Hi, we want to bid on a framework tender from a group of water utilities: a small electric four-wheel robot chassis, skid-steered, that carries survey instruments around treatment works, pond banks and pumping stations. Plan on 150 a year. Their own workshops will look after it with hand tools for years, so wear parts must be orderable by standard designation from more than one source.

It has to go in a van bay 650 mm long, 550 wide and 400 high, and two people lift it in, so 32 kg with battery and without instruments. Payload is 18 kg, on frames that come with T-nuts for 8 mm slots; crews want to shift them along the deck without taking the chassis apart. It should do at least 0.8 m/s, turn on the spot on dry concrete, climb a 30% ramp fully laden and stay parked there with the power off. Kerbs are up to 70 mm, standing water up to 70 mm, and there is sharp gravel everywhere, so a puncture mustn't strand it. Their chargers are 48 V. A round takes 2.8 hours at about 150 W mean draw.

It lives outdoors: IP55, -10 to 50 °C. The tender asks for an emergency stop that a bystander can hit from above and that doesn't depend on software. If the robot stops halfway, a crew must be able to push it clear. And a stone jammed in one wheel shouldn't wreck the drive. Tell me plainly where you can't meet something, because the tender makes us declare deviations.

# The design

## What the ground asks of each side

I size for 54 kg: 18 kg of payload and a chassis that I expect to come out near 36 kg. That is 530 N on the ground.

- **Turning on the spot** drags every tyre sideways. With a friction of 0.8, a wheelbase of 333 mm and a track of 410 mm, each side must push 0.8 × 530 × 333 / (2 × 410) = 172 N. At a tyre radius of 126 mm that is 21.7 N m.
- **A 30% ramp** asks 530 × 0.287 × 0.126 / 2 = 9.6 N m a side, plus about 1 for rolling.
- **A 70 mm kerb:** with the rear pair pushing at full grip, the front pair needs 18 N m and the rear pair 27, so about 22 N m a side.
- **A jammed wheel** sends a side's whole peak torque to one axle.

The spin and the kerb size the drive, not the ramp.

## Two drives or four

| Choice | Taken | Alternative, and why it loses |
|---|---|---|
| Steering | speed difference between sides | Steered front wheels hardly scrub, but at 30° of lock the turning radius is 333 / tan 30° = 577 mm: no turn on the spot |
| Drives | one a side, a chain to each wheel | One per wheel: any wheel may carry its side alone, so each needs full torque. Two drives of 244 mm don't fit end to end across 302 mm |
| Chain tension | the drive itself moves | A reversing chain makes each run the tight one in turn, so an idler would have to stand the tight run |
| Tyres | solid microcellular polyurethane | Air-filled ones puncture on gravel |
| Hull | welded 1.5 mm steel | 2 mm aluminium halves the sheet's mass, but 5052 falls to annealed strength at the welds, where the chains pull |

One drive lies across each end of the hull, facing its own side. The battery sits low between them, with the electronics deck above it.

## Motor, reducer and chains

A 200 W servo gives 0.64 N m at 3,000 rpm. Through 40:1 at 85% efficiency that is about 21.7 N m at 75 rpm, or 0.99 m/s. This equals the spin torque, so long spins have no continuous reserve; the drivers allow 44 N m for short peaks. The reducer is rated for 40 N m, with 64 at peak.

All sprockets have 18 teeth and a pitch radius of 27.4 mm, so every one is wrapped by half. Rated torque pulls 21.7 / 0.0274 = 790 N and peak torque 1,600 N. That calls for a reducer with taper roller bearings at its output, good for 3,200 N radial; I will confirm this catalogue value before ordering. The axles lie 9 and 36 pitches from the drive, which gives chains of 36 and 90 links, with no cranked link.

The drive hangs on a 4 mm bracket. Slots let it slide 7 mm to set the far chain, and a shim under it sets the near one. The bracket stands on a 3 mm shelf welded to floor, end wall and side wall. In a jam the near chain bends the bracket's foot at its heel with 1,600 × 31 / (100 × 4² / 6) = 186 MPa, before local peaks, so bracket and shelf are S355. Not in this sum are the far chain's pull, which twists the bracket, and the jolt of the motor's rotor, which the drivers can't limit.

## Axles that keep water out

Each stub axle runs in two 6004 bearings, 36 mm apart, in a housing that passes through the wall. In a jam the inner bearing carries 1,600 × 73.4 / 36 = 3.3 kN from the chain and about 0.25 kN from the wheel's load, plus 0.8 × 265 × 126 / 36 = 0.74 kN if the tyre is pushed sideways too, against a static rating of 5.0 kN. A lip seal runs on the axle's hardened collar. The housing screws enter closed nuts, so no screw hole opens into the hull.

The axle nut gets 20 N m and no more: about 10 kN of preload puts 215 MPa on the 7.7 mm thread relief.

## A sealed hull gets warm

There is no fan. Some 60 W should stay inside; over 0.65 m² at 15 W/m²K that is a 6 K rise. Full sun, 1,000 W/m² on the 0.15 m² lid, brings up to 150 W more, which can add another 15 K. Drivers and brake resistor sit on the side walls, and the battery touches the floor through a thermal pad.

## Lid, rails and covers

Two T-slot rails, 404 mm long and 276 mm apart, are screwed to the lid. Their countersunk heads lie flush in the slot floor, so T-nuts slide past, and the end caps pull off by hand. Four screws at the rails' ends release the lid with the payload still on it, if its frames leave them free. The fenders are 2.5 mm thick and screwed close to their ends, where two people lift. Each end takes 36 × 9.81 / 4 = 88 N; its stress has yet to be calculated. They stand 26 mm clear of the tread: at 6 mm they would nip fingers, for which ISO 13854 asks for 25. Their inner screws sit 71 mm from the robot's middle, so that the nuts behind them clear the servo drivers by 5 mm.

## Materials and processes at 150 a year

This volume suits laser, press brake, lathe and welding, without dies or moulds of its own.

| Pieces | Material | Process, and what it asks |
|---|---|---|
| Hull tub, sides, battery tray | DC01, 1.5 mm | laser, bend, weld, powder; tabs locate the sheets |
| Axle doublers, stop plate; lid bosses | S235 | laser; turning |
| Motor shelf, bracket | S355, 3 and 4 mm | laser, one bend each |
| Lid, fascias; fenders | 5052-H32, 2; 2.5 mm | laser, bend; edges broken 0.3 mm for the powder |
| Stub axle | stainless 420 | turned, milled, collar hardened and ground |
| Housing, hub, spacers | 6061-T6 | turned |
| Stop block | 6061-T6 | milled from bar, with its threads |
| Rails; caps | 6063-T6; PA12 | sawn extrusion; printed |
| Drive shim | galvanised DX51D | laser |
| Lid gasket, battery pads | foam | cut flat |

Motors, reducers, chains, sprockets, bearings, seals, tyres, rims, battery and all electric units except the controller board are bought.

## Stopping by wire

The emergency stop is in series with both brakes, both drivers' torque-off inputs and the main contactor's coil. No software is involved. Its 40 mm head stands upright on a block behind the lid's skirt, where a palm presses it from straight above; set straight into the wall, its stroke would be horizontal, and such a blow wouldn't press it. A blow of 200 N bends the wall with 200 × 0.0435 = 8.7 N m, so a 3 mm plate behind the wall spreads the load; that the 1.5 mm wall springs back isn't shown until its stress is worked out. The head is level with the rails' top, so no payload may reach over it. Each brake holds 0.4 × 40 = 16 N m a side.

A second button lifts the brakes for pushing while it is held. It needs 12 V, which the converter makes from the battery or the charger. With a flat pack, the crew plugs a 12.8 V 1.5 Ah lithium iron phosphate pack into the data socket; one comes with each robot and stays in the van. It brings its own 14.6 V charger, since the utilities' 48 V ones don't suit it and the robot can't charge it. Two brakes of 4 W and some 2 W for the board use up its 19 Wh in 1.9 h, and I count on half of that in the cold. A diode in its lead and one behind the converter keep either supply from feeding the other.

Battery leads are 4 mm² and driver leads 2.5 mm². Most leads run above the deck, and none crosses a moving joint.

## Assembly and upkeep

1. Weld the hull, tap the lid bosses, leak-test and coat.
2. Screw in the four axle units, and fit their sprockets from above through the shelves or from inside.
3. Lower in the drives, close the chains, set them and tighten.
4. Fit battery, strap, deck and panel parts, then covers, wheels and lid.

For a worn near chain, the crew slackens four screws from above and changes the shim, with both chains closed.

## Check against the brief

| Target | Verdict |
|---|---|
| 650 × 550 × 400 mm | Met: 585 × 490 × 350 |
| 32 kg | Missed: about 36 kg estimated, to be weighed |
| 18 kg on 8 mm slots, movable | Met: 90 N midway on a rail held 380 mm apart gives 90 × 380 / 4 / 1,100 mm³ = 8 MPa, against 170 at yield |
| 0.8 m/s | Met: 0.99 at rated motor speed |
| 2.8 h at 150 W | Met by nominal capacity: 48 V × 20 Ah / 150 W = 6.4 h |
| 48 V chargers | To be tested: the pack is 48 V and charges at 54.6 V; the chargers' end voltage and plug are to be confirmed |
| Turn on the spot | Met for short spins at 0.8 friction, with 44 N m at the peak against 21.7; no continuous reserve |
| Climb and park on 30% | Met: 21.7 against about 10.6 N m; brakes 16 against 9.6 |
| 70 mm kerb | To be tested; peak torque suffices |
| 70 mm water | Met: floor at 84 mm, housings' lower edge at 87.5 |
| No punctures | Met: the tyres are solid |
| IP55 | To be tested |
| -10 to 50 °C | To be tested; battery estimated at 57 °C in 50 °C air, but up to 72 in full sun, over the 60 usual for lithium-ion: it needs a sunshade or a pack rated higher |
| Emergency stop | Met: it works without software, and a blow from straight above presses it, as long as no payload reaches over the head |
| Push it clear | To be tested with 12 V at hand, since the wheels turn the motors through 40:1; missed with a flat pack and neither the van's 12 V pack nor a charger |
| Jammed wheel | To be tested: local peaks at the bracket's heel, over the 186 MPa worked out above, may pass the 355 MPa yield. Before release I must work out these, the far chain's twist and the rotor's jolt, and thicken the bracket if need be |
| Hand tools, standard wear parts | Met for chains, seals and tyre size, and for the pressed-on bearings with a puller; a second source for the double drive sprocket is to be confirmed; missed for the battery, which has no standard designation and needs a second maker |
| 150 a year | Met: no process needs its own dies or moulds |

The deviations to declare are the mass, the battery's designation, and pushing with a flat pack and no outside supply, which motors with a hand release on their brakes would mend. A half-size pack would win back some 2.5 kg and still give 3.2 h, but I keep the reserve for cold, ageing and steep rounds. Even that pack would leave 33.5 kg: can the utilities accept 36? The axles have no springs, so on rough ground two wheels may carry everything.

design.py (build123d, millimetres) builds the pieces and their assembly, and ends with product, the parts list, where each made piece names the folder of its shop programs. Its other words: bodies: what moves as one, the first standing still; joins: how the copies of a body hold; joints: a tree, each at 0 in the pose drawn; couples: gears, screws, belts and cables; rolls: how it runs on the floor; cables: drawn only; order: each copy with the way it comes from, and how far; show: about six seconds of the product at work; along: threaded on before the wire is fixed; carries: the load of its use; yearly: how many are made in a year; spec: the ratings, loads, sizes and flows of such a product; drives: what moves each axis; tools: tool points with their payload; tolerances: datums, sizes and fits that matter, by piece. Part 1 of 3:

FILE: design.py
"""Four-wheel skid-steer robot chassis: a welded steel hull under folded covers, with one servo and reducer a side, and a chain to each wheel.

The robot drives toward -y, so its left side is +x. The right side's drive is the left one's, turned half round about z."""

from math import atan2, cos, degrees, hypot, pi, radians, sin, sqrt, tan

from build123d import *


BASE = (Align.CENTER, Align.CENTER, Align.MIN)
HANG = (Align.CENTER, Align.CENTER, Align.MAX)
clearance = {3: 3.4, 4: 4.5, 5: 5.5, 6: 6.6, 8: 9}  # ISO 273 medium
thread_pitch = {3: 0.5, 4: 0.7, 5: 0.8, 6: 1, 8: 1.25, 10: 1.5}
clinch_hole = {3: 4.2, 4: 5.4, 5: 6.4, 6: 8.7}
weld_nut_hole, weld_nut_d = {5: 7, 6: 7.5}, 12
lead_in = 0.5
edge_break = 0.3  # brushed on the cut edges of lid, fenders, fascias and hull sides before coating

# Wheels: 4.10/3.50-4 tyres on split rims
tyre_r, tyre_w = 126, 80
track = 410
chain_pitch = 9.525  # ISO 606 06B
wheelbase = 35 * chain_pitch
axle_y, axle_z = wheelbase / 2, tyre_r
tread_blocks, tread_depth, tread_groove, tread_sipe = 20, 2.5, 7.5, 2.5
tread_turn = 8
rim_r, rim_w, rim_seat_r, rim_t = 63.5, 72, 51, 1.5
bead_grip = 1.2  # the bolted rim halves squeeze the tyre so much on its seat and on each flank, which holds 55 N m dry and 27 wet
wheel_pilot, wheel_pcd = 32, 70

# Hull
hull_w, hull_l, hull_t, hull_r = 305, 458, 1.5, 1.5
floor_z, bevel = 84, 36
side_flange, end_flange, seam_gap = 28, 20, 0.2
panel_z = 285
button_x, button_d, button_hole = 10, 25, 22
charge_x, cap_d, socket_hole = -63, 24, 16
rear_panel_z, data_x, data_hole, release_x = 292, 50, 12, -50  # rear wall
stop_w, stop_out, stop_up, stop_spigot, stop_pocket, stop_tapped, stop_bore = 32, 42.7, 33, 10, 41, 16, 14  # the block under the stop button
stop_plate = (64, 50, 3)  # behind the wall
vent_x, vent_z, vent_hole = 60, 220, 12  # behind the rear fascia
gland_x, gland_z, gland_hole = 16, 235, 12
doubler_t, doubler_back, doubler_up, doubler_corner = 3, 49, 32, 25
tab_l, tab_play, floor_tab_y = 12, 0.2, 70  # tabs locate the sheets for welding, and are welded shut

# Lid and rails
cover_t, cover_r = 2, 2
lid_z, lid_w, lid_l = 334, 317, 462
skirt_angle, skirt_drop = 45, 20
skirt_point_y, skirt_point_drop = -133, 44
skirt_relief = 0.8
gasket_t, gasket_gap, gasket_inset = 5, 3.3, 3
flange_z = lid_z - cover_t - gasket_gap
hull_h = flange_z - floor_z
rail_x, rail_w, rail_h, rail_l = 138, 40, 16, 404  # 1640 profile
slot_w, slot_lip, slot_room, slot_floor = 8.2, 4.3, 20, 3.7  # series 8 T-slot
void_x, void_w, void_h = 15, 6, 12
rail_screw_ys, lid_screw_ys, countersink_d = (-120, 0, 120), (-190, 190), 8
cap_top, cap_foot, cap_lip = 2.5, 8, 1.5
cap_plug, cap_plug_h, cap_play = 14, 6, 0.25
catch_y, catch_hole, catch_w, catch_t, catch_barb, catch_ramp = 16, 5, 3.5, 3, 0.8, 30
void_floor = (rail_h - void_h) / 2
boss_d, boss_head, boss_l, boss_drilled, boss_tapped = 10, 13, 17, 12, 9.5

# Fenders and fascias
fender_dip_z, fender_end_z, fender_end_y = 245, 304, 243.5  # 26 stays free over the tread, for fingers
fender_dip_x, fender_end_x = 223, 241
flap_lean, flap_l, flap_inner_x, flap_outer_x, flap_corner = 30, 74, 151.5, 217, 5
fender_t, fender_r = 2.5, 2.5  # two people may lift the robot by the fenders' ends
fender_flange, fender_flange_l = 24, 220
fender_screws, fender_screw_drop = (70, 215), 14  # along each slope; the inner nuts clear the servo drivers
fender_slope = degrees(atan2(fender_end_z - fender_dip_z, fender_end_y))
fascia_z, fascia_w, fascia_side, fascia_l, chin_w = 271.5, 250, 51, 89, 84
chin_stop_z, chin_stop_l = 205, 35  # it ends 1 behind the chin, and takes a knock off the ears
ear_h, ear_top, ear_base = 18.5, 31, 49
ear_screw_x, ear_screw_z = 108.5, 280
window_w, window_h, window_down = 41, 30, 37.5
vent_w, vent_x0, vent_down, vent_step, vent_lengths = 5.5, 33.5, 25.5, 14.7, (75, 53, 41)
wing_gap = 0.4

# Axles, measured from the robot's middle plane
bearing_bore, bearing_od, bearing_w, bearing_span = 20, 42, 12, 36  # 6004-2RS
journal_d = bearing_bore + 0.01  # k6
axle_in, axle_out = 95, 241
seat_d, seat_play, collar_d, axle_thread = 17, 0.01, 25, 10  # the seats are g6
sprocket_w, bearing_x, hub_x, hub_l = 25, 129, 188, 26
thick_washer_d, thick_washer_t = 28, 4  # DIN 6340
sprocket_x = axle_in + sprocket_w
collar_x = bearing_x + bearing_span + bearing_w
seat_end = hub_x + hub_l - 1
relief_d, relief_w = 7.7, 3  # DIN 76
shaft_clip_d, shaft_clip_w, shaft_clip_t = 19, 1.3, 1.2  # DIN 471
bore_clip_d, bore_clip_w, bore_clip_t, end_play = 44.5, 1.85, 1.75, 0.3  # DIN 472
key_w, key_l, key_depth, key_room = 5, 20, 3, 2.3  # DIN 6885 A
key_seat = key_w - 0.03  # P9
key_xs = (axle_in + sprocket_w / 2, hub_x + hub_l / 2 - 0.5)
spacer_l, spacer_bore, spacer_edge = bearing_span - bearing_w, 20.3, 0.3
sleeve_l, sleeve_d = spacer_l - end_play, 41.6
housing_in, housing_out, lip_bore, seal_w = 126, 187, 37, 7
spigot_d, spigot_hole, nose_d = 50, 50.3, 52
housing_d, housing_t, housing_pcd = 77, 8, 64
housing_gasket_t, housing_gasket_gap, bonded_seal_t = 0.5, 0.45, 1
housing_x = hull_w / 2 + housing_gasket_gap
hub_d, hub_t = 86, 12
hub_face = track / 2 - rim_t

# Drives
teeth, tooth_w, sprocket_od, sprocket_hub, set_screw_z, set_screw_l = 18, 5.3, 59.3, 36, 15, 8
pitch_r = chain_pitch / 2 / sin(pi / teeth)
chain_roller, chain_inner, chain_plate_h, chain_plate_t = 6.35, 5.72, 8.2, 1.3
sprocket_turn = 80  # all six stand alike, with their set screws near the top
near_chain_x, far_chain_x = axle_in + tooth_w / 2, sprocket_x - tooth_w / 2
near_pitches, far_pitches = 9, 36  # from the reducer to each axle of its side
motor_y = (near_pitches ** 2 - far_pitches ** 2) * chain_pitch ** 2 / (2 * wheelbase)
motor_z = axle_z + sqrt((near_pitches * chain_pitch) ** 2 - (motor_y + axle_y) ** 2)
motor_w, motor_l, motor_pilot, motor_pcd, motor_flange, shaft_d = 60, 104, 50, 70, 8, 14  # 60 mm servo flange
motor_plugs, motor_plug_h = {"power": 62, "brake": 78, "encoder": 94}, 14  # behind the flange
reducer_x, ratio = 71, 40
reducer_l, reducer_square, reducer_w, reducer_flange, reducer_pcd = 92, 29, 70, 7, 75  # PLHE060
reducer_pilot, reducer_nose, reducer_shaft, output_d = 60, 19, 48, 16
shelf_y, shelf_x, shelf_t, shelf_r = 111, 15, 3, 3
shelf_z = axle_z + doubler_up + shelf_t
shelf_tab_ys, shelf_window, shelf_window_x = (-208, -125), (40, 40), 50
hatch, hatch_x = (64, 68), 96
chain_way, chain_way_y = (24, 88), -168  # room for either strand of the near chain to run slack, wherever the drive is set
chain_notch = 25  # down the shelf's leg, from its top: room for the far chain's lower strand to sag
bracket_t, bracket_r, bracket_half, bracket_foot, bracket_top = 4, 4, 50, 57, 38
bracket_screw_xs, bracket_screw_y = (29, 53), 38
chain_slack, chain_take_up = 2, 5  # the drive slides in to close the far chain, and out for 1.5% of wear
shim_t = 1  # one or two leaves, 0.5 to 3 in all: they set the near chain, and lift the drive for 1.5% of wear
foot_z = shelf_z + shim_t

# Battery bay and electronics deck
battery_w, battery_l, battery_h = 170, 220, 150
pad_l, pad_w, pad_t, pad_gap, pad_y = 160, 30, 5, 3.5, 88
gap_pad = (130, 96, pad_t)  # as thick as the foam, so that it still touches when the strap's crown springs up
bay_w, tray_l, tray_z, tray_reach = battery_w + 2, 140, 202, 107
tray_window, tray_vent = (138, 104), (44, 80)
post_x, post_y, post_h, post_stud = 98, 60, 50, 8
guard_xs, guard_ys, guard_lip, guard_screw_ys = (86, 136), (-205, -72), 14, (-106, -82)
strap_w, strap_t = 40, 2
battery_z = floor_z + hull_t + pad_gap
deck_w, deck_l, deck_t, deck_r, deck_lip = 224, 232, 2, 2, 14
deck_z = tray_z + post_h + deck_t
deck_window, deck_window_at = (28, 36), (62, -90)
battery_plug_h, battery_poles = 32, 11
board_w, board_l, board_t, board_lift, board_y = 84, 110, 1.6, 8, 59
board_holes = [(i * (board_w / 2 - 5), j * (board_l / 2 - 5)) for i in (-1, 1) for j in (-1, 1)]
board_sockets = {"supply": (-25, 48), "stop": (-11, 48), "coil": (3, 48), "precharge": (22, 48),
                 "right driver": (-36, 1), "left driver": (-36, -16), "data": (-36, -33), "receiver": (36, -25), "gauge": (15, -48),
                 "left brake": (36, 8), "right brake": (36, 0), "release": (27, -2)}
ear_t, ear_l = 3, 12
stud_l, stud_foot, stud_hole = 10, 5.5, 6.5  # ISO 13918 PT M4
# Each electric unit: its middle, the turn of its long axis, the span of its screws, its width and its height
deck_units = {"fuses": ((-4, -97), 0, 78, 30, 20), "diode": ((-68, -89), 90, 36, 24, 14), "contactor": ((40, -52), 0, 52, 36, 34),
              "converter": ((-42, -46), 0, 66, 34, 20), "block": ((40, -14), 0, 60, 30, 18), "receiver": ((-68, 84), 90, 46, 26, 12)}
# What runs warm lies on a side wall: each driver on the one nearer its motor's plugs
wall_units = {"left driver": ((0, 275), 0, 108, 76, 34), "right driver": ((0, 275), 180, 108, 76, 34), "resistor": ((-110, 284), 0, 76, 48, 26)}
units = {**deck_units, **wall_units}
driver_plugs = {"resistor": (-38, 31), "motor": (-22, 29), "encoder": (-38, 10), "plus": (2, 29), "minus": (18, 29), "control": (38, 29)}
terminals = {"left driver": driver_plugs, "right driver": driver_plugs,
             "fuses": {"in": (24, -6), "main": (-4, 7), "logic": (-4, -7), "charge": (-24, 0)},
             "diode": {"in": (-7, 0), "out": (7, 0)},
             "contactor": {"in": (-12, -10), "out": (6, -10), "coil": (-12, 10)},
             "converter": {"plus": (20, -8), "minus": (-20, -8), "out": (20, 8)},
             "block": {f"{pole} {k + 1}": (12 * k - 18, y) for pole, y in (("plus", 8), ("minus", -8)) for k in range(4)},
             "resistor": {"leads": (28, 14)}, "receiver": {"signal": (0, -7), "aerial": (11, 5)}}


def ring_of(pcd):
    """Four places on a circle, on its diagonals."""
    return [(pcd / 2 * cos(radians(a)), pcd / 2 * sin(radians(a))) for a in range(45, 360, 90)]


def both_sides(half):
    """An outline that is symmetric about its y axis, from its right half."""
    return [*half, *[(-x, y) for x, y in reversed(half)]]


def setback(angle, t, r):
    """From the sharp outer corner of a fold to where its radius begins."""
    return (r + t) * tan(radians(abs(angle) / 2))


def flat(on, corners, t):
    """A flat of sheet with these corners, t thick above the plane."""
    with BuildSketch(on) as outline:
        Polygon(*corners, align=None)
    extrude(outline.sketch, amount=t, dir=on.z_dir)


def fold(on, a, b, angle, t, r):
    """Bends the sheet on a plane up (or down, if negative) to the left of the line a-b. Gives the flange's plane, from the middle of its root."""
    a, b = on.from_local_coords(a), on.from_local_coords(b)
    root = Plane(origin=(a + b) / 2, x_dir=b - a, z_dir=on.z_dir)
    hinge = Axis(root.from_local_coords((0, 0, t + r if angle > 0 else -r)), root.x_dir * (1 if angle > 0 else -1))
    with BuildSketch(Plane(origin=root.origin, x_dir=root.x_dir, z_dir=-root.y_dir)) as edge:
        Rectangle((b - a).length, t, align=(Align.CENTER, Align.MIN))
    revolve(edge.sketch, hinge, abs(angle))
    origin = hinge.position + (root.origin - hinge.position).rotate(hinge, abs(angle))
    return Plane(origin=origin, x_dir=root.x_dir, z_dir=root.z_dir.rotate(hinge, abs(angle)))


def pierce(on, places, d, t):
    """Round holes through a flat."""
    with BuildSketch(on) as holes:
        with Locations(*places):
            Circle(d / 2)
    extrude(holes.sketch, amount=t, mode=Mode.SUBTRACT)


def break_edges(sheet, t):
    """Chamfers the cut edges of a folded sheet on both skins; round holes stay square for their nuts, seals and screws."""
    spots = [(face, face.closest_points(face.center())[0]) for face in sheet.faces()]
    skins = [face for face, spot in spots if not sheet.is_inside(spot - face.normal_at(spot) * 1.1 * t, 0.001)]
    rims = [edge for face in skins for edge in face.edges()]
    wedges = []
    for face in skins:
        for edge in face.edges().filter_by(lambda edge: rims.count(edge) == 1 and not edge.is_closed):
            with BuildSketch(Plane(origin=edge @ 0, x_dir=face.normal_at(edge @ 0), z_dir=edge % 0)) as wedge:
                RegularPolygon(edge_break, 4)
            wedges.append(sweep(wedge.sketch, edge, mode=Mode.PRIVATE))
    add(wedges, mode=Mode.SUBTRACT)


def turned(profile, mode=Mode.ADD):
    """A solid of revolution about z, from its (radius, z) corners."""
    with BuildSketch(Plane.XZ) as section:
        Polygon(*profile, align=None)
    revolve(section.sketch, Axis.Z, mode=mode)


# ---------------------------------------------------------------- hull weldment

corner = hull_t + hull_r + seam_gap
fender_screw_at = [(way * (s * cos(radians(fender_slope)) + fender_screw_drop * sin(radians(fender_slope))),
                    fender_dip_z + s * sin(radians(fender_slope)) - fender_screw_drop * cos(radians(fender_slope)))
                   for way in (-1, 1) for s in fender_screws]
fascia_nut_at = [(-ear_screw_x, ear_screw_z), (ear_screw_x, ear_screw_z), (0, chin_stop_z)]
bracket_screw_at = [(x, motor_y + (chain_slack - chain_take_up) / 2 + way * bracket_screw_y) for x in bracket_screw_xs for way in (-1, 1)]


def make_hull_tub():
    """Floor, bevels and end walls in one strip. Origin: the middle of the underside."""
    half = hull_w / 2 - hull_t
    easy, square = setback(45, hull_t, hull_r), setback(90, hull_t, hull_r)
    floor = hull_l / 2 - bevel - easy
    slope = bevel * sqrt(2) - 2 * easy
    wall = hull_h - bevel - easy - square
    root = hull_w / 2 - corner
    with BuildPart() as tub:
        with BuildSketch():
            Rectangle(2 * half, 2 * floor)
            with Locations((0, -floor_tab_y), (0, floor_tab_y)):
                Rectangle(hull_w, tab_l)
        extrude(amount=hull_t)
        for way in (1, -1):
            on = fold(Plane.XY, (-way * half, way * floor), (way * half, way * floor), 45, hull_t, hull_r)
            flat(on, both_sides([(half, 0), (half, slope)]), hull_t)
            on = fold(on, (-half, slope), (half, slope), 45, hull_t, hull_r)
            flat(on, both_sides([(half, 0), (half, wall - (half - root)), (root, wall)]), hull_t)
            on = fold(on, (-root, wall), (root, wall), 90, hull_t, hull_r)
            flat(on, both_sides([(root, 0), (hull_w / 2 - side_flange - seam_gap, end_flange - square)]), hull_t)
        front = Plane.XZ.offset(hull_l / 2 - hull_t).shift_origin((0, hull_t - hull_l / 2, -floor_z))
        rear = front.offset(hull_t - hull_l)
        for on, way in ((front, 1), (rear, -1)):
            pierce(on, fascia_nut_at, weld_nut_hole[5], hull_t)
            pierce(on, [(way * gland_x, gland_z)], gland_hole, hull_t)
        pierce(front, [(button_x, panel_z)], button_hole, hull_t)
        pierce(front, [(charge_x, panel_z)], socket_hole, hull_t)
        pierce(rear, [(0, rear_panel_z), (release_x, rear_panel_z)], button_hole, hull_t)
        pierce(rear, [(data_x, rear_panel_z)], data_hole, hull_t)
        pierce(rear, [(vent_x, vent_z)], vent_hole, hull_t)
    return tub.part


def make_hull_side(brushed=True):
    """Origin: the middle of the lower edge, on the outer face; z points into the hull."""
    square = setback(90, hull_t, hull_r)
    wall, root = hull_h - square, hull_l / 2 - corner
    axles = [(way * axle_y, axle_z - floor_z) for way in (-1, 1)]
    with BuildPart() as side:
        with BuildSketch() as outline:
            Polygon(*both_sides([(hull_l / 2 - bevel, 0), (hull_l / 2, bevel), (hull_l / 2, wall - seam_gap), (root, wall)]), align=None)
            fillet(outline.vertices().sort_by(Axis.Y)[:4], hull_t + hull_r)
            with Locations(*axles):
                Circle(spigot_hole / 2, mode=Mode.SUBTRACT)
                with Locations(*ring_of(housing_pcd)):
                    Circle(clearance[6] / 2, mode=Mode.SUBTRACT)
            with Locations(*[(y, z - floor_z) for y, z in fender_screw_at]):
                Circle(weld_nut_hole[5] / 2, mode=Mode.SUBTRACT)
            with Locations((-floor_tab_y, 0), (floor_tab_y, 0)):
                Rectangle(tab_l + tab_play, 2 * hull_t, mode=Mode.SUBTRACT)
            with Locations(*[(-y, shelf_z - shelf_t / 2 - floor_z) for y in shelf_tab_ys]):
                Rectangle(tab_l + tab_play, shelf_t + tab_play, mode=Mode.SUBTRACT)
        extrude(amount=hull_t)
        on = fold(Plane.XY, (-root, wall), (root, wall), 90, hull_t, hull_r)
        flat(on, both_sides([(root, 0), (hull_l / 2 - end_flange - seam_gap, side_flange - square)]), hull_t)
        pierce(on, [(y, hull_w / 2 - rail_x - square) for y in lid_screw_ys], boss_d + 0.2, hull_t)
        if brushed:
            break_edges(side.part, hull_t)
    return side.part


def make_axle_doubler():
    """Ties the side wall to floor and end wall round an axle, and carries the housing's nuts"""
    low = floor_z + hull_t + seam_gap - axle_z
    out = hull_l / 2 - hull_t - seam_gap - axle_y
    cut = bevel - (hull_t + seam_gap) * (2 - sqrt(2))
    with BuildPart() as doubler:
        with BuildSketch() as outline:
            Polygon((-doubler_back, low), (out - cut, low), (out, low + cut), (out, doubler_up), (-doubler_back, doubler_up), align=None)
            fillet(outline.vertices().group_by(Axis.Y)[-1].sort_by(Axis.X)[0], doubler_corner)
            Circle(spigot_hole / 2, mode=Mode.SUBTRACT)
            with Locations(*ring_of(housing_pcd)):
                Circle(weld_nut_hole[6] / 2, mode=Mode.SUBTRACT)
        extrude(amount=doubler_t)
    return doubler.part


def make_lid_boss():
    """A blind M4 nut, welded into the flange and then drilled and tapped from a jig; its head is the stop for the lid"""
    with BuildPart() as boss:
        turned([(0, gasket_gap), (boss_head / 2, gasket_gap), (boss_head / 2, 0), (boss_d / 2, 0),
                (boss_d / 2, gasket_gap - boss_l), (0, gasket_gap - boss_l)])
        with Locations((0, 0, gasket_gap)):
            Hole(4 / 2, boss_tapped)
            Hole(3.3 / 2, boss_drilled)
    return boss.part


def make_motor_shelf():
    """Boxes in a corner of the hull, so that the chains' pull goes straight back to the side wall; its leg stops the battery.
    The axle's sprocket and the near chain go in from above, through its hatch, which is longer only where the chain runs, so that the webs keep their roots.
    Under the far chain the hatch runs out through the bend.
    Origin: on its top, over the leg, in the robot's middle plane"""
    square = setback(90, shelf_t, shelf_r)
    wall, reach, leg = hull_w / 2 - hull_t, hull_l / 2 - hull_t - shelf_y, shelf_z - floor_z - hull_t - square
    inner, outer = near_chain_x - chain_way[0] / 2, hatch_x + hatch[0] / 2
    top = Plane.XY.offset(-shelf_t)
    with BuildPart() as shelf:
        with BuildSketch(top) as plate:
            Polygon((shelf_x, -reach), (wall, -reach), (wall, -square), (shelf_x, -square), align=None)
            with Locations(*[(wall, y + shelf_y) for y in shelf_tab_ys]):
                Rectangle(2 * hull_t, tab_l)
            with Locations((hatch_x, shelf_y - axle_y)):
                RectangleRounded(*hatch, 6, mode=Mode.SUBTRACT)
            with Locations((near_chain_x, shelf_y + chain_way_y)):
                RectangleRounded(*chain_way, 6, mode=Mode.SUBTRACT)
            fillet(plate.vertices().sort_by_distance((near_chain_x, shelf_y - axle_y, 0))[:4], 2)
            with Locations(((inner + outer) / 2, 0)):
                Rectangle(outer - inner, 2 * (axle_y - shelf_y), mode=Mode.SUBTRACT)
        extrude(amount=shelf_t)
        pierce(top, [(x, y + shelf_y) for x, y in bracket_screw_at], clinch_hole[6], shelf_t)
        for start, end in ((shelf_x, inner), (outer, wall)):
            on = fold(top, (start, -square), (end, -square), -90, shelf_t, shelf_r)
        with BuildSketch(on.shift_origin((0, -shelf_t, -square))):
            with Locations(((shelf_x + wall) / 2, leg / 2)):
                Rectangle(wall - shelf_x, leg)
            with Locations((shelf_window_x, leg / 2)):
                RectangleRounded(*shelf_window, 10, mode=Mode.SUBTRACT)
            with Locations(((inner + outer) / 2, -square)):
                RectangleRounded(outer - inner, 2 * chain_notch, 6, mode=Mode.SUBTRACT)
        extrude(amount=shelf_t)
    return shelf.part


def hat(height, length, t):
    """A hat section round the battery bay, along y, with its crown on z = 0. Gives the planes of its feet and where their screws lie on them."""
    square, root = setback(90, t, t), bay_w / 2 + 2 * t
    half, wall, feet = bay_w / 2 - t, height - 2 * square, []
    flat(Plane.XY, both_sides([(half, -length / 2), (half, length / 2)]), t)
    for way in (1, -1):
        on = fold(Plane.XY, (way * half, way * length / 2), (way * half, -way * length / 2), 90, t, t)
        flat(on, both_sides([(length / 2, 0), (length / 2, wall)]), t)
        on = fold(on, (-length / 2, wall), (length / 2, wall), -90, t, t)
        with BuildSketch(on) as foot:
            Rectangle(length, tray_reach - root, align=(Align.CENTER, Align.MIN))
            fillet(foot.vertices().group_by(Axis.Y)[-1], 3)
        extrude(foot.sketch, amount=t)
        feet.append(on)
    return feet, post_x - root


def make_battery_tray():
    """Its floor is open, so that the battery gives its heat to the hull's floor"""
    with BuildPart() as tray:
        feet, out = hat(tray_z - floor_z - hull_t, tray_l, hull_t)
        for on in feet:
            pierce(on, [(y, out) for y in (-post_y, 0, post_y)], clinch_hole[5], hull_t)
        with BuildSketch():
            RectangleRounded(*tray_window, 6)
        extrude(amount=hull_t, mode=Mode.SUBTRACT)
        with BuildSketch(Plane.YZ):
            with Locations((0, (tray_z - floor_z) / 2)):
                with GridLocations(post_y, 0, 2, 1):
                    RectangleRounded(*tray_vent, 10)
        extrude(amount=tray_reach, both=True, mode=Mode.SUBTRACT)
    return tray.part


strap_z = battery_z + battery_h + pad_gap + strap_t


def make_battery_strap():
    """Lies crown up over the battery"""
    with BuildPart() as strap:
        feet, out = hat(strap_z - tray_z, strap_w, strap_t)
        for on in feet:
            pierce(on, [(0, out)], clearance[5], strap_t)
    return strap.part


def make_battery_pad():
    with BuildPart() as pad:
        with BuildSketch():
            RectangleRounded(pad_l, pad_w, 4)
        extrude(amount=pad_t)
    return pad.part


def make_gap_pad():
    with BuildPart() as pad:
        Box(*gap_pad, align=BASE)
    return pad.part


def make_chain_guard():
    """A hood on the deck's corner, which keeps leads and fingers off the drive sprocket. Origin: on the deck, in the robot's middle"""
    (inner, outer), (front, back), square = guard_xs, guard_ys, setback(90, hull_t, hull_r)
    with BuildPart() as guard:
        with BuildSketch() as roof:
            Polygon((inner, front), (outer - square, front), (outer - square, back), (inner, back), align=None)
            fillet(roof.vertices().group_by(Axis.X)[0], 5)
            with Locations(*[(post_x, y) for y in guard_screw_ys]):
                Circle(clearance[4] / 2, mode=Mode.SUBTRACT)
        extrude(amount=hull_t)
        on = fold(Plane.XY, (outer - square, back), (outer - square, front), -90, hull_t, hull_r)
        with BuildSketch(on) as lip:
            Rectangle(back - front, guard_lip - square, align=(Align.CENTER, Align.MIN))
            fillet(lip.vertices().group_by(Axis.Y)[-1], 3)
        extrude(amount=hull_t)
    return guard.part


# ---------------------------------------------------------------- covers

# The rails are screwed to the lid. Four more screws, at the rails' very ends, hold it on the hull: it lifts off with rails and payload in place
rail_screw_at, lid_screw_at = ([(way * rail_x, y) for way in (1, -1) for y in ys] for ys in (rail_screw_ys, lid_screw_ys))


def make_lid(brushed=True):
    """A deck with four skirts; each side skirt runs out to a point. Origin: the middle of the top."""
    back = setback(skirt_angle, cover_t, cover_r)
    wide, long = lid_w / 2 - back, lid_l / 2 - back
    w, l = wide - skirt_relief, long - skirt_relief
    skirt, point = (drop / sin(radians(skirt_angle)) - back for drop in (skirt_drop, skirt_point_drop))
    mitre = lambda half, s: (half + cover_r * sin(radians(skirt_angle)) + s * cos(radians(skirt_angle)) - seam_gap / 2, s)
    deck = Plane.XY.offset(-cover_t)
    with BuildPart() as lid:
        flat(deck, both_sides([(w, -long), (wide, -l), (wide, l), (w, long)]), cover_t)
        pierce(deck, rail_screw_at, clinch_hole[4], cover_t)
        pierce(deck, lid_screw_at, clearance[5], cover_t)
        for way in (1, -1):
            on = fold(deck, (-way * w, way * long), (way * w, way * long), -skirt_angle, cover_t, cover_r)
            flat(on, both_sides([(w, 0), mitre(wide, 2), mitre(wide, skirt)]), cover_t)
            on = fold(deck, (way * wide, way * l), (way * wide, -way * l), -skirt_angle, cover_t, cover_r)
            edge = both_sides([(l, 0), mitre(long, 2), mitre(long, skirt)])
            flat(on, [*edge[:3], (-way * skirt_point_y, point), *edge[3:]], cover_t)
        if brushed:
            break_edges(lid.part, cover_t)
    return lid.part


def make_lid_gasket():
    """Closed-cell EPDM foam, squeezed by a third"""
    with BuildPart() as gasket:
        with BuildSketch():
            RectangleRounded(hull_w - 2 * gasket_inset, hull_l - 2 * gasket_inset, 4)
            RectangleRounded(hull_w - 2 * side_flange, hull_l - 2 * end_flange, 4, mode=Mode.SUBTRACT)
            with Locations(*rail_screw_at, *lid_screw_at):
                Circle(boss_head / 2 + 0.5, mode=Mode.SUBTRACT)
        extrude(amount=gasket_t)
    return gasket.part


# The underside of the fender's rear slope, from the end of the dip's radius
fender_start = fender_r * tan(radians(fender_slope))
fender_underside = Plane(Rot(fender_slope, 0, 0) * Pos(0, fender_start, -fender_t))


def make_fender(brushed=True):
    """A shallow V over both wheels of a side, with a flap at each end. Origin: the top of the dip, on the hull's side."""
    dip, knee = 2 * fender_slope, fender_slope + 90 - flap_lean
    back, square = setback(knee, fender_t, fender_r), setback(90, fender_t, fender_r)
    length = hypot(fender_end_y, fender_end_z - fender_dip_z) - fender_start - back
    narrow, broad, inner, tip = (x - hull_w / 2 for x in (fender_dip_x, fender_end_x, flap_inner_x, flap_outer_x))
    relief, clear = fender_t, 8
    free = (hull_l / 2 + 1) / cos(radians(fender_slope))  # beyond the hull's end the fender reaches in past its side
    with BuildPart() as fender:
        front = fold(fender_underside, (narrow, 0), (square, 0), dip, fender_t, fender_r)
        front = front.shift_origin(front.from_local_coords(((narrow + square) / 2, 0)))
        for slope, way in ((fender_underside, 1), (front, -1)):
            side = lambda corners: [(way * x, y) for x, y in corners]
            flat(slope, side([(square, 0), (narrow, 0), (broad, length), (inner, length), (inner, free), (square, free - relief)]), fender_t)
            on = fold(slope, *side([(inner, length), (broad, length)])[::way], -knee, fender_t, fender_r)
            half = (broad - inner) / 2
            with BuildSketch(on) as flap:
                Polygon(*side([(-half, 0), (half, 0), (tip - inner - half, flap_l - back), (-half, flap_l - back)])[::way], align=None)
                fillet(flap.vertices().group_by(Axis.Y)[-1].sort_by(Axis.X)[::way][-1], flap_corner)
            extrude(amount=fender_t)
            on = fold(slope, *side([(square, clear), (square, clear + fender_flange_l)])[::way], -90, fender_t, fender_r)
            flat(on, both_sides([(fender_flange_l / 2, 0), (fender_flange_l / 2, fender_flange - square)]), fender_t)
            pierce(on, side([(s - fender_start - clear - fender_flange_l / 2, fender_screw_drop - square) for s in fender_screws]), clearance[5], fender_t)
        if brushed:
            break_edges(fender.part, fender_t)
    return fender.part


# The fascia's face: x across, y up its slope, z outward. Origin: where it meets the wall, on the wall.
shield = Plane.XZ.rotated((-flap_lean, 0, 0))


def make_fascia(brushed=True):
    """A leaning shield with two ears on the wall and two wings that reach out to the fenders' flaps."""
    back, half = setback(flap_lean, cover_t, cover_r), fascia_w / 2
    knee = shield.to_local_coords(Vector(0, hull_l / 2 - fender_end_y, fender_end_z - fascia_z))
    out, forward = flap_inner_x - wing_gap - half, knee.Z - cover_t
    wing_angle = degrees(atan2(forward, out))
    root = half - setback(wing_angle, cover_t, cover_r)
    wing = hypot(out, forward) - setback(wing_angle, cover_t, cover_r)
    top = -back - 1.5
    with BuildPart() as fascia:
        with BuildSketch(shield):
            Polygon(*both_sides([(chin_w / 2, -fascia_l), (root, -fascia_side), (root, -back)]), align=None)
            with Locations((0, -window_down)):
                Rectangle(window_w, window_h, mode=Mode.SUBTRACT)
            for row, length in enumerate(vent_lengths):
                with Locations(*[(way * (vent_x0 + length / 2), -vent_down - row * vent_step) for way in (-1, 1)]):
                    SlotOverall(length, vent_w, mode=Mode.SUBTRACT)
        extrude(amount=cover_t)
        for way in (1, -1):
            side = lambda corners: [(way * x, y) for x, y in corners][::way]
            on = fold(shield, *side([(root - ear_base, -back), (root, -back)]), flap_lean, cover_t, cover_r)
            with BuildSketch(on) as ear:
                Polygon(*side([(-ear_base / 2, 0), (ear_base / 2, 0), (ear_base / 2, ear_h - back), (ear_base / 2 - ear_top, ear_h - back)]), align=None)
                fillet(ear.vertices().group_by(Axis.Y)[-1], 2)
                with Locations((way * (ear_screw_x - root + ear_base / 2), ear_screw_z - fascia_z - back)):
                    Circle(clearance[5] / 2, mode=Mode.SUBTRACT)
            extrude(amount=cover_t)
            on = fold(shield, *side([(root, top), (root, -fascia_side)]), wing_angle, cover_t, cover_r)
            middle, span = (top - fascia_side) / 2, top + fascia_side
            flat(on, side([(-span / 2, 0), (span / 2, 0), (middle - knee.Y + flap_l, wing), (middle - knee.Y + 1, wing)]), cover_t)
        if brushed:
            break_edges(fascia.part, cover_t)
    return fascia.part


catch_holes = [(i * void_x, j * (rail_l / 2 - catch_y)) for j in (-1, 1) for i in (-1, 1)]


def make_rail():
    with BuildPart() as rail:
        with BuildSketch(Plane.XZ):
            with Locations((0, rail_h / 2)):
                RectangleRounded(rail_w, rail_h, 1.5)
            with Locations((0, (slot_floor + rail_h - slot_lip) / 2)):
                RectangleRounded(slot_room, rail_h - slot_lip - slot_floor, 2, mode=Mode.SUBTRACT)
            with Locations((0, rail_h)):
                Rectangle(slot_w, 2 * slot_lip + 1, mode=Mode.SUBTRACT)
            with Locations(*[(way * void_x, rail_h / 2) for way in (-1, 1)]):
                RectangleRounded(void_w, void_h, 1, mode=Mode.SUBTRACT)
        extrude(amount=rail_l / 2, both=True)
        with Locations(*[(0, y, slot_floor) for y in rail_screw_ys + lid_screw_ys]):  # the heads lie flush, so that T-nuts slide over them
            CounterSinkHole(clearance[4] / 2, countersink_d / 2, slot_floor, 90)
        with Locations(*catch_holes):  # they also drain the side chambers
            Cylinder(catch_hole / 2, void_floor + 1, align=BASE, mode=Mode.SUBTRACT)
    return rail.part


def make_rail_cap():
    """A wedge, with a plug and a catch for each of the rail's side chambers. The barbs are ramped both ways: it pulls off with some 15 N, to let T-nuts in."""
    low, tip = void_floor + cap_play, void_floor - catch_barb
    ramp = (low - tip) / tan(radians(catch_ramp))
    with BuildPart() as cap:
        with BuildSketch(Plane.YZ):
            Polygon((0, 0), (0, rail_h), (-cap_top, rail_h), (1 - cap_foot, cap_lip), (-cap_foot, cap_lip), (-cap_foot, 0), align=None)
        extrude(amount=rail_w / 2, both=True)
        fillet(cap.edges().filter_by(Axis.X).group_by(Axis.Z)[-1].sort_by(Axis.Y)[0], 1)
        with BuildSketch(Plane.XZ):
            with Locations(*[(way * void_x, rail_h - low - cap_plug_h / 2) for way in (-1, 1)]):
                RectangleRounded(void_w - 2 * cap_play, cap_plug_h, 1)
        extrude(amount=-cap_plug)
        chamfer(cap.edges().group_by(Axis.Y)[-1], 0.8)
        with BuildSketch(*[Plane.YZ.offset(way * void_x) for way in (-1, 1)]):
            Polygon((0, low), (catch_y - 0.3 - ramp, low), (catch_y - 0.3, tip), (catch_y + 0.3, tip), (catch_y + 0.3 + ramp, low),
                    (catch_y + 0.3 + ramp, low + catch_t), (0, low + catch_t), align=None)
        extrude(amount=catch_w / 2, both=True)
    return cap.part


# ---------------------------------------------------------------- axles and wheels (z points outboard, from each piece's inner end, but from the tyre's middle)

def axle_profile():
    """The stub axle's (radius, z) corners from its inner end to its outer."""
    seat, journal, collar, thread, c = (seat_d - seat_play) / 2, journal_d / 2, collar_d / 2, axle_thread / 2, lead_in
    groove = bearing_x - shaft_clip_w
    return [(r, x - axle_in) for r, x in [
        (seat - c, axle_in), (seat, axle_in + c), (seat, sprocket_x), (journal - c, sprocket_x), (journal, sprocket_x + c),
        (journal, groove), (shaft_clip_d / 2, groove), (shaft_clip_d / 2, bearing_x), (journal, bearing_x),
        (journal, collar_x - shaft_clip_w), (shaft_clip_d / 2, collar_x - shaft_clip_w), (shaft_clip_d / 2, collar_x),  # grinding relief
        (collar, collar_x), (collar, hub_x - 1), (collar - c, hub_x), (seat, hub_x), (seat, seat_end - c), (seat - c, seat_end),
        (relief_d / 2, seat_end), (relief_d / 2, seat_end + relief_w), (thread, seat_end + relief_w), (thread, axle_out - 1), (thread - 1, axle_out)]]


def make_stub_axle():
    """Its collar is hardened and ground for the seal's lips."""
    with BuildPart() as axle:
        turned([(0, 0), *axle_profile(), (0, axle_out - axle_in)])
        with BuildSketch(Plane.YZ.offset(seat_d / 2 - key_depth)):
            with Locations(*[(0, x - axle_in) for x in key_xs]):
                SlotCenterToCenter(key_l - key_w, key_seat, rotation=90)
        extrude(amount=key_w, mode=Mode.SUBTRACT)
    return axle.part


def make_bearing_spacer():
    """Between the inner rings"""
    with BuildPart() as spacer:
        with BuildSketch():
            Circle(collar_d / 2)
            Circle(spacer_bore / 2, mode=Mode.SUBTRACT)
        extrude(amount=spacer_l)
        chamfer(spacer.edges().filter_by(GeomType.CIRCLE), spacer_edge)
    return spacer.part


def make_bearing_sleeve():
    """Between the outer rings, and a little shorter than the spacer, so that the balls aren't pinched"""
    with BuildPart() as sleeve:
        with BuildSketch():
            Circle(sleeve_d / 2)
            Circle(lip_bore / 2, mode=Mode.SUBTRACT)
        extrude(amount=sleeve_l)
        chamfer(sleeve.edges().filter_by(GeomType.CIRCLE), spacer_edge)
    return sleeve.part


bore_clip_x = collar_x + end_play


def make_bearing_housing():
    """One H7 bore for both bearings and the seal; the outer rings slide in, between lip and circlip. A spigot centres it in the side wall"""
    bore, c = bearing_od / 2, lead_in
    with BuildPart() as housing:
        turned([(r, x - housing_in) for r, x in [
            (lip_bore / 2, housing_in), (spigot_d / 2 - c, housing_in), (spigot_d / 2, housing_in + c), (spigot_d / 2, housing_x),
            (housing_d / 2 - c, housing_x), (housing_d / 2, housing_x + c), (housing_d / 2, housing_x + housing_t - c), (housing_d / 2 - c, housing_x + housing_t),
            (nose_d / 2, housing_x + housing_t), (nose_d / 2, housing_out - c), (nose_d / 2 - c, housing_out), (bore + c, housing_out), (bore, housing_out - c),
            (bore, bore_clip_x + bore_clip_w), (bore_clip_d / 2, bore_clip_x + bore_clip_w), (bore_clip_d / 2, bore_clip_x), (bore, bore_clip_x),
            (bore, bearing_x), (lip_bore / 2, bearing_x)]])
        with Locations(*ring_of(housing_pcd)):
            Hole(clearance[6] / 2)
    return housing.part


def make_housing_gasket():
    """Squeezed by a tenth"""
    with BuildPart() as gasket:
        with BuildSketch():
            Circle(housing_d / 2)
            Circle(spigot_hole / 2, mode=Mode.SUBTRACT)
            with Locations(*ring_of(housing_pcd)):
                Circle(clearance[6] / 2, mode=Mode.SUBTRACT)
        extrude(amount=housing_gasket_t)
    return gasket.part


hub_pilot = wheel_pilot - 0.2


def make_wheel_hub():
    face, boss, bore, c = hub_face - hub_x, hub_pilot / 2, seat_d / 2, lead_in
    with BuildPart() as hub:
        turned([(bore + c, 0), (boss - c, 0), (boss, c), (boss, face - hub_t), (hub_d / 2 - c, face - hub_t), (hub_d / 2, face - hub_t + c),
                (hub_d / 2, face - c), (hub_d / 2 - c, face), (boss, face), (boss, hub_l - 1), (boss - 1, hub_l),
                (bore + c, hub_l), (bore, hub_l - c), (bore, c)])
        Box(bore + key_room, key_w, hub_l, align=(Align.MIN, Align.CENTER, Align.MIN), mode=Mode.SUBTRACT)
        with Locations(*ring_of(wheel_pcd)):
            Hole(8 / 2)
    return hub.part


def rim_line(inset):
    """The rim's section as (radius, z) corners, inset from its tyre side."""
    return [(wheel_pilot / 2, inset), (rim_seat_r - inset, inset), (rim_seat_r - inset, rim_w / 2 - 10 + inset * 0.4),
            (rim_r - 4 - inset * 0.4, rim_w / 2 - rim_t + inset), (rim_r, rim_w / 2 - rim_t + inset)]


def make_rim_half():
    with BuildPart() as rim:
        with BuildSketch(Plane.XZ):
            with BuildLine():
                tyre_side = FilletPolyline(*rim_line(0), radius=5)
                air_side = FilletPolyline(*rim_line(rim_t), radius=5)
                Line(tyre_side @ 0, air_side @ 0)
                Line(tyre_side @ 1, air_side @ 1)
            make_face()
        revolve(axis=Axis.Z)
        with Locations(*ring_of(wheel_pcd)):
            Hole(clearance[8] / 2)
    return rim.part


def tyre_section(sink):
    """The tyre's section, with its crown and shoulders sunk by so much."""
    bead = [(rim_seat_r - bead_grip, 0), *rim_line(bead_grip)[2:]]
    shoulder = (tyre_r - 7 - sink, tyre_w / 2 - 6.5 - sink / 2)
    buttress = (tyre_r - 20, tyre_w / 2 - 2.2)
    with BuildSketch(Plane.XZ) as section:
        with BuildLine():
            FilletPolyline(*bead, radius=5)
            ThreePointArc(bead[-1], (tyre_r - 38, tyre_w / 2), buttress)
            RadiusArc(buttress, shoulder, 40)
            mirror(about=Plane.XZ)
            ThreePointArc(shoulder, (tyre_r - sink, 0), (shoulder[0], -shoulder[1]))
        make_face()
    return section.sketch


def make_tyre():
    """Two staggered rows of blocks, each split by a straight and a zigzag sipe."""
    half = pi * tyre_r / tread_blocks - tread_groove / 2
    zigzag = lambda x: both_sides([(half, x + 5), (half / 2, x), (0.5, x + 2)])
    with BuildSketch(Plane.YZ.offset(tyre_r - 22)) as block:
        Polygon(*both_sides([(half - 8, 0.9), (half - 5, 3.5), (half, 4), (half, 12)]), align=None)
        Polygon((-half, 12 + tread_sipe), (half, 12 + tread_sipe), *zigzag(21.5), align=None)
        Polygon(*zigzag(21.5 + tread_sipe)[::-1], (half, tyre_w / 2), (-half, tyre_w / 2), align=None)
    with BuildPart() as lugs:
        revolve(tyre_section(0), Axis.Z)
        extrude(block.sketch, amount=30, dir=(1, 0, 0), mode=Mode.INTERSECT)
        revolve(tyre_section(tread_depth + 0.5), Axis.Z, mode=Mode.SUBTRACT)
    with BuildPart() as tyre:
        revolve(tyre_section(tread_depth), Axis.Z)
        add([lugs.part.moved(Rot(0, 0, 180 * k / tread_blocks) * Rot(180 * k, 0, 0)) for k in range(2 * tread_blocks)])
    return tyre.part


# ---------------------------------------------------------------- drives

def chain_pins(y, pitches):
    """Where the pins lie in (y, z), half round the drive sprocket and half round that of the axle at y."""
    drive, axle, step = Vector(motor_y, motor_z), Vector(y, axle_z), 360 / teeth
    run = axle - drive
    first = sprocket_turn + step * round((degrees(atan2(run.Y, run.X)) + 90 - sprocket_turn) / step)
    pins = []
    for centre, start, way in ((drive, first, 1), (axle, first + 180, -1)):
        pins += [centre + Vector(pitch_r, 0).rotate(Axis.Z, start + k * step) for k in range(teeth // 2 + 1)]
        pins += [pins[-1] + run * (way * k / pitches) for k in range(1, pitches)]
    return pins


def make_chain(y, pitches):
    """Drawn taut; it is set to 1% of slack"""
    pins = chain_pins(y, pitches)
    links = list(zip(pins, pins[1:] + pins[:1]))
    with BuildPart() as chain:
        with BuildSketch():
            with Locations(*pins):
                Circle(chain_roller / 2)
        extrude(amount=chain_inner / 2, both=True)
        for layer, height in enumerate((chain_plate_h, chain_plate_h - 0.6)):
            middle = chain_inner / 2 + (layer + 0.5) * chain_plate_t
            with BuildSketch(Plane.XY.offset(middle), Plane.XY.offset(-middle)):
                add([SlotCenterToCenter((b - a).length, height, mode=Mode.PRIVATE).moved(Pos((a + b) / 2) * Rot(0, 0, degrees(atan2((b - a).Y, (b - a).X))))
                     for a, b in links[layer::2]])
            extrude(amount=chain_plate_t / 2, both=True)
    return chain.part


def make_sprocket(bore, rows, screw_z):
    """Each row of teeth starts at its z, and the hub stands on z = 0; keyway, set screw and a tooth gap point to +x"""
    seat, flank = chain_roller / 2 + 0.1, radians(25)
    foot = (pitch_r - seat * sin(flank), seat * cos(flank))
    tip = (foot[0] + 5 * cos(flank), foot[1] + 5 * sin(flank))
    with BuildSketch() as gap:
        with BuildLine():
            ThreePointArc(foot, (pitch_r - seat, 0), (foot[0], -foot[1]))
            Polyline(foot, tip, (tip[0], -tip[1]), (foot[0], -foot[1]))
        make_face()
    with BuildPart() as sprocket:
        with BuildSketch(*[Plane.XY.offset(z) for z in rows]):
            Circle(sprocket_od / 2)
            with PolarLocations(0, teeth):
                add(gap.sketch, mode=Mode.SUBTRACT)
        extrude(amount=tooth_w)
        Cylinder(sprocket_hub / 2, sprocket_w, align=BASE)
        Hole(bore / 2)
        Box(bore / 2 + key_room, key_w, sprocket_w, align=(Align.MIN, Align.CENTER, Align.MIN), mode=Mode.SUBTRACT)
        with Locations(Plane.YZ.shift_origin((0, 0, screw_z)).offset(sprocket_hub / 2)):
            Hole(6 / 2, sprocket_hub / 2 - bore / 2 - key_room + 0.5)
    return sprocket.part


def make_motor_bracket():
    """Its foot slides along the robot to set the far chain, and stands on a shim that sets the near one; its screws are reached from above.
    Origin: on the reducer's axis and face; x runs along the robot, y up and z outboard"""
    square = setback(90, bracket_t, bracket_r)
    low = foot_z - motor_z + square
    with BuildPart() as bracket:
        with BuildSketch() as upright:
            Polygon(*both_sides([(bracket_half, low), (bracket_half, low + 16), (bracket_top, bracket_top)]), align=None)
            fillet(upright.vertices().filter_by(lambda v: v.Y > low + 5), 10)
            Circle(reducer_pilot / 2 + 0.15, mode=Mode.SUBTRACT)
            with Locations(*ring_of(reducer_pcd)):
                Circle(clearance[5] / 2, mode=Mode.SUBTRACT)
        extrude(amount=bracket_t)
        on = fold(Plane.XY, (bracket_half, low), (-bracket_half, low), -90, bracket_t, bracket_r)
        with BuildSketch(on) as foot:
            Rectangle(2 * bracket_half, bracket_foot - square, align=(Align.CENTER, Align.MIN))
            fillet(foot.vertices().group_by(Axis.Y)[-1], 6)
            with Locations(*[(way * bracket_screw_y, reducer_x - bracket_r - x) for x in bracket_screw_xs for way in (-1, 1)]):
                SlotCenterToCenter(chain_slack + chain_take_up, clearance[6], mode=Mode.SUBTRACT)
        extrude(amount=bracket_t)
    return bracket.part


def make_drive_shim():
    """The near chain's take-up: its slots are open, so that it slides in from inboard with the drive's screws only slackened.
    It lies under the whole foot, which passes the drive's heat to the hull. Origin: under the reducer's axis, in the robot's middle plane"""
    length = bracket_foot - setback(90, bracket_t, bracket_r)
    with BuildPart() as shim:
        with BuildSketch() as leaf:
            with Locations((reducer_x - bracket_r - length / 2, (chain_slack - chain_take_up) / 2)):
                Rectangle(length, 2 * bracket_half)
            with Locations(*[(x + length / 2, y - motor_y) for x, y in bracket_screw_at[:2]]):
                SlotCenterToCenter(length, clearance[6], mode=Mode.SUBTRACT)
            corners = leaf.vertices().group_by(Axis.X)
            fillet(corners[0] + corners[-1], 3)
        extrude(amount=shim_t)
    return shim.part

# The servo and the reducer: z along the shaft, from the mounting face

def make_motor_case():
    """With the brake and the encoder under its rear cap"""
    with BuildPart() as case:
        with BuildSketch():
            RectangleRounded(motor_w, motor_w, 4)
            with Locations(*ring_of(motor_pcd)):
                Circle(clearance[5] / 2, mode=Mode.SUBTRACT)
        extrude(amount=-motor_flange)
        with BuildSketch(Plane.XY.offset(-motor_flange)):
            Rectangle(motor_w, motor_w)
            with GridLocations(motor_w, motor_w, 2, 2):
                RectangleRounded(21, 21, 5, mode=Mode.SUBTRACT)
        extrude(amount=motor_flange - motor_l)
        Cylinder(motor_pilot / 2, 3, align=BASE)
        with Locations(*[(0, motor_w / 2, -z) for z in motor_plugs.values()]):
            Box(20, motor_plug_h, 14, align=(Align.CENTER, Align.MIN, Align.CENTER))
        with Locations((0, 0, 3)):
            Hole(shaft_d / 2 + 0.05, motor_l - 6)
        with Locations((0, 0, -14)):
            Cylinder(15.5, 42, align=HANG, mode=Mode.SUBTRACT)
    return case.part


def make_motor_rotor():
    with BuildPart() as rotor:
        turned([(0, 30), (shaft_d / 2 - lead_in, 30), (shaft_d / 2, 30 - lead_in), (shaft_d / 2, -14.2), (15, -14.2), (15, -55.8),
                (shaft_d / 2, -55.8), (shaft_d / 2, 10 - motor_l), (0, 10 - motor_l)])
    return rotor.part


clamp_y, clamp_z, clamp_seat = 11, 14 - reducer_l, 4
clamp_screw = Pos(clamp_seat, clamp_y, clamp_z) * Rot(0, 90, 0)


def make_reducer_case():
    """Its nose holds two taper roller bearings, which take the chains' pull: 790 N rated and 1600 N at the peak"""
    with BuildPart() as case:
        with BuildSketch():
            RectangleRounded(reducer_w, reducer_w, 6)
            with Locations(*ring_of(reducer_pcd)):
                Circle(clearance[5] / 2, mode=Mode.SUBTRACT)
        extrude(amount=-reducer_flange)
        Cylinder(motor_w / 2 - 0.5, reducer_l, align=HANG)
        Cylinder(reducer_pilot / 2, reducer_nose, align=BASE)
        chamfer(case.edges().group_by(Axis.Z)[-1], 1)
        with BuildSketch(Plane.XY.offset(-reducer_l)):
            RectangleRounded(motor_w, motor_w, 4)
        extrude(amount=reducer_square)
        turned([(0, reducer_nose), (12.55, reducer_nose), (12.55, -20), (22, -20), (22, -50), (17.5, -50), (17.5, 4 - reducer_l), (motor_pilot / 2, 4 - reducer_l),
                (motor_pilot / 2, -reducer_l), (0, -reducer_l)], Mode.SUBTRACT)
        with Locations(Plane.XY.offset(-reducer_l).reverse()):
            with Locations(*ring_of(motor_pcd)):
                Hole(5 / 2, 12)
        with Locations(clamp_screw):  # for the key of the clamping screw
            Cylinder(8 / 2, motor_w, align=BASE, mode=Mode.SUBTRACT)
    return case.part


def make_reducer_input():
    """The clamping hub and the first sun gear"""
    with BuildPart() as hub:
        turned([(shaft_d / 2, 6 - reducer_l), (16.9, 6 - reducer_l), (16.9, -51), (5, -51), (5, -40), (0, -40),
                (0, 31 - reducer_l), (shaft_d / 2, 31 - reducer_l)])
        with Locations((0, 0, 6 - reducer_l)):
            Box(1, 17, 16, align=(Align.CENTER, Align.MIN, Align.MIN), mode=Mode.SUBTRACT)
        with Locations(clamp_screw):
            Cylinder(7.5 / 2, 15, align=BASE, mode=Mode.SUBTRACT)
            Hole(clearance[4] / 2, clamp_seat)
            Hole(4 / 2, 20)
    return hub.part


reducer_key_z = key_xs[0] - reducer_x


def make_reducer_output():
    """The planet carrier and the keyed shaft"""
    with BuildPart() as shaft:
        turned([(0, -39.5), (21.5, -39.5), (21.5, -20.2), (12.5, -20.2), (12.5, reducer_nose + 1), (output_d / 2, reducer_nose + 1),
                (output_d / 2, reducer_shaft - lead_in), (output_d / 2 - lead_in, reducer_shaft), (0, reducer_shaft)])
        with BuildSketch(Plane.YZ.offset(output_d / 2 - key_depth)):
            with Locations((0, reducer_key_z)):
                SlotCenterToCenter(key_l - key_w, key_seat, rotation=90)
        extrude(amount=key_w, mode=Mode.SUBTRACT)
    return shaft.part


# ---------------------------------------------------------------- electrics

def unit_place(name):
    (u, v), turn = units[name][:2]
    if name in wall_units:
        return Rot(0, 0, turn) * Pos(hull_t - hull_w / 2, u, v) * Location(Plane.YZ)
    return Pos(u, v, deck_z) * Rot(0, 0, turn)


def on_unit(name, x, y, z=None):
    """A point on top of an electric unit, from that unit's own x and y."""
    return (unit_place(name) * Pos(x, y, units[name][4] if z is None else z)).position


unit_ears = {name: [unit_place(name) * Pos(way * span / 2) for way in (-1, 1)] for name, (_, _, span, _, _) in units.items()}
unit_screw_at = [ear.position for name in deck_units for ear in unit_ears[name]]
guard_screw_at = [Vector(way * post_x, way * y, deck_z) for way in (1, -1) for y in guard_screw_ys]
deck_nut_at = unit_screw_at + guard_screw_at
stud_places = [ear for name in wall_units for ear in unit_ears[name]]
standoff_at = [(x, board_y + y) for x, y in board_holes]
post_at = [(way * post_x, y) for way in (1, -1) for y in (-post_y, post_y)]


def make_electronics_deck():
    """Origin: the middle of its top"""
    square = setback(90, deck_t, deck_r)
    half, top = deck_w / 2 - square, Plane.XY.offset(-deck_t)
    with BuildPart() as deck:
        with BuildSketch(top):
            Rectangle(2 * half, deck_l)
            with Locations(deck_window_at):
                RectangleRounded(*deck_window, 5, mode=Mode.SUBTRACT)
        extrude(amount=deck_t)
        pierce(top, post_at, clearance[5], deck_t)
        pierce(top, [(p.X, p.Y) for p in deck_nut_at], clinch_hole[4], deck_t)
        pierce(top, standoff_at, clinch_hole[3], deck_t)
        for way in (1, -1):
            on = fold(top, (way * half, way * deck_l / 2), (way * half, -way * deck_l / 2), -90, deck_t, deck_r)
            with BuildSketch(on) as lip:
                Rectangle(deck_l, deck_lip - square, align=(Align.CENTER, Align.MIN))
                fillet(lip.vertices().group_by(Axis.Y)[-1], 2)
            extrude(amount=deck_t)
    return deck.part


def make_controller_board():
    with BuildPart() as board:
        with BuildSketch():
            Rectangle(board_w, board_l)
            with Locations(*board_holes):
                Circle(3.2 / 2, mode=Mode.SUBTRACT)
        extrude(amount=board_t)
    return board.part


def make_unit(name, plug=(7, 7), fins=0):
    """A cased electric unit on two ears, with its terminals or plugs on top"""
    _, _, span, width, height = units[name]
    with BuildPart() as unit:
        with BuildSketch():
            RectangleRounded(span + ear_l, width, 3)
            with GridLocations(span, 0, 2, 1):
                Circle((stud_hole if name in wall_units else clearance[4]) / 2, mode=Mode.SUBTRACT)
        extrude(amount=ear_t)
        with BuildSketch():
            RectangleRounded(span - ear_l, width, 2)
        extrude(amount=height - 5)
        if fins:
            with Locations((0, 0, height - 5)):
                with GridLocations(4, 0, fins, 1):
                    Box(1.5, width - 4, 3, align=BASE)
        with Locations(*[(x, y, height) for x, y in terminals[name].values()]):
            Box(*plug, 5, align=HANG)
    return unit.part


def make_battery():
    """Its plug reaches up through the deck"""
    with BuildPart() as battery:
        Box(battery_w, battery_l, battery_h, align=BASE)
        fillet(battery.edges(), 5)
        with Locations((*deck_window_at, battery_h)):
            Box(battery_poles, 2 * battery_poles, battery_plug_h, align=BASE)  # XT90
    return battery.part


# Panel parts: z points out of the hull, from the wall's outer face
button_back, socket_back, stop_back, cap_h = 34, 20, 26, 7
panel_seal_t, panel_seal_gap = 1, 0.8


def make_push_button():
    with BuildPart() as button:
        turned([(0, -button_back), (9, -button_back), (9, -16), (button_hole / 2, -16), (button_hole / 2, 0), (button_d / 2, 0),
                (button_d / 2, 0.8), (button_d / 2 - 1.5, 2), (8.3, 2), (8.3, 0.5), (7.3, 0.5), (7.3, 2), (6.5, 2.6), (0, 2.9)])
    return button.part


def make_panel_socket(d, contacts):
    """Its contacts are female, sunk in the insulator"""
    with BuildPart() as socket:
        turned([(0, -socket_back), (d / 2 - 2, -socket_back), (d / 2 - 2, -12), (d / 2, -12), (d / 2, 0), (d / 2 + 2, 0), (d / 2 + 2, 1.5),
                (d / 2, 1.5), (d / 2, cap_h - 1.5), (d / 2 - 1.2, cap_h - 1.5), (d / 2 - 1.2, -4), (d / 2 - 2.2, -4), (d / 2 - 2.2, 4), (0, 4)])
        with Locations((0, 0, 4)):
            with PolarLocations(d / 6, contacts):
                Hole(d / 16, 7)
    return socket.part


def make_socket_cap(d):
    rim, skirt = (cap_d - socket_hole + d) / 2, d / 2 + 2.2
    with BuildPart() as cap:
        turned([(skirt, 0.3), (rim, 0.3), (rim, cap_h - 0.5), (rim - 0.5, cap_h), (0, cap_h), (0, cap_h - 1.5), (d / 2, cap_h - 1.5), (d / 2, 1.8), (skirt, 1.8)])
    return cap.part


def make_stop_button():
    with BuildPart() as button:
        turned([(0, -stop_back), (10, -stop_back), (10, -14), (button_hole / 2, -14), (button_hole / 2, 0), (14, 0), (14, 5), (9, 7),
                (9, 13), (20, 15), (20, 20), (14, 23), (0, 24)])
    return button.part


stop_core, stop_relief_d, stop_relief_w = button_hole - 1, button_hole - 1.6, 2  # M22 x 1
stop_seat = Pos(0, stop_up, stop_out) * Rot(-90, 0, 0)  # where the button stands on its block


def make_stop_block():
    """Stands the stop button upright behind the lid's skirt, where a palm strikes it from above; its leads run down and out through the spigot.
    Its rim bears on the wall round the sunk seal, so that the nut can hold it upright. y points up"""
    thread, half = button_hole / 2, stop_w / 2
    with BuildPart() as block:
        with BuildSketch(Plane.YZ):
            Polygon((-half, -panel_seal_gap), (half, -panel_seal_gap), (half, stop_out - half), (stop_up, stop_out - half),
                    (stop_up, stop_out + half), (-half, stop_out + half), align=None)
        extrude(amount=half, both=True)
        fillet(block.edges().filter_by(Axis.Y).group_by(Axis.Z)[-1], 6)
        Cylinder(button_d / 2 + 0.5, panel_seal_gap, align=HANG, mode=Mode.SUBTRACT)
        turned([(0, 1), (stop_relief_d / 2, 1), (stop_relief_d / 2, -stop_relief_w), (thread, -stop_relief_w),
                (thread, 0.8 - stop_spigot), (thread - 0.8, -stop_spigot), (0, -stop_spigot)])
        turned([(0, -stop_spigot), (stop_bore / 2 + 1, -stop_spigot), (stop_bore / 2, 1 - stop_spigot), (stop_bore / 2, stop_out), (0, stop_out)], Mode.SUBTRACT)
        with Locations(stop_seat):
            Cylinder(thread, stop_tapped, align=HANG, mode=Mode.SUBTRACT)
            Cylinder(stop_core / 2, stop_pocket, align=HANG, mode=Mode.SUBTRACT)
    return block.part


def make_stop_plate():
    """Lies between the wall and the stop block's nut, and spreads a blow on the button"""
    with BuildPart() as plate:
        with BuildSketch():
            RectangleRounded(*stop_plate[:2], 4)
            Circle(button_hole / 2, mode=Mode.SUBTRACT)
        extrude(amount=stop_plate[2])
    return plate.part


def make_vent():
    with BuildPart() as vent:
        Cylinder(vent_hole / 2, 10, align=HANG)
        with BuildSketch():
            RegularPolygon(17 / 2, 6, major_radius=False)
        extrude(amount=3)
        Cylinder(8, 6, align=BASE)
    return vent.part


gland_thread, gland_l, lead_d = 8, 22, 3


def make_gland():
    """Its body stands inside the hull, since the fascia leaves no room outside"""
    with BuildPart() as gland:
        turned([(0, -gland_thread), (gland_hole / 2, -gland_thread), (gland_hole / 2, 5.5), (8.35, 5.5), (8.35, 16), (6, gland_l), (0, gland_l)])
        with BuildSketch():
            RegularPolygon(15 / 2, 6, major_radius=False)
        extrude(amount=3.5)
        Hole(lead_d / 2)
    return gland.part


window_back = 7


def make_window_unit():
    """Gauge or aerial: its face lies flush in the fascia's window, and its rim is bonded behind it."""
    with BuildPart() as unit:
        Box(window_w - 0.4, window_h - 0.4, cover_t, align=BASE)
        Box(window_w + 10, window_h + 10, 1.5, align=HANG)
        Box(window_w, window_h - 2, window_back, align=HANG)
    return unit.part


# ---------------------------------------------------------------- standard parts

def make_screw(kind, d, length):
    """Origin: the face that bears on the work; the shank points to -z."""
    head, high, key = {"ISO4762": {4: (7, 4, 3), 5: (8.5, 5, 4), 6: (10, 6, 5)}, "ISO7380": {5: (9.5, 2.75, 3)},
                       "ISO7045": {3: (5.6, 2.4, 0), 4: (8, 3.1, 0), 5: (9.5, 3.7, 0)}, "ISO4017": {8: (13, 5.3, 0)}, "ISO4026": {6: (0, 0, 3)}}[kind][d]
    with BuildPart() as screw:
        turned([(0, 0), (d / 2, 0), (d / 2, 0.6 - length), (d / 2 - 0.6, -length), (0, -length)])
        if kind == "ISO4017":
            with BuildSketch():
                RegularPolygon(head / 2, 6, major_radius=False)
            extrude(amount=high)
        elif head:
            Cylinder(head / 2, high, align=BASE)
            fillet(screw.edges().sort_by(Axis.Z)[-1], high * {"ISO4762": 0.1, "ISO7380": 0.85, "ISO7045": 0.6}[kind])
        if kind != "ISO4017":
            with BuildSketch(Plane.XY.offset(high)):
                if key:
                    RegularPolygon(key / 2, 6, major_radius=False)
                else:
                    Rectangle(d, d / 5)
                    Rectangle(d / 5, d)
            extrude(amount=-0.4 * d, mode=Mode.SUBTRACT)
    return screw.part
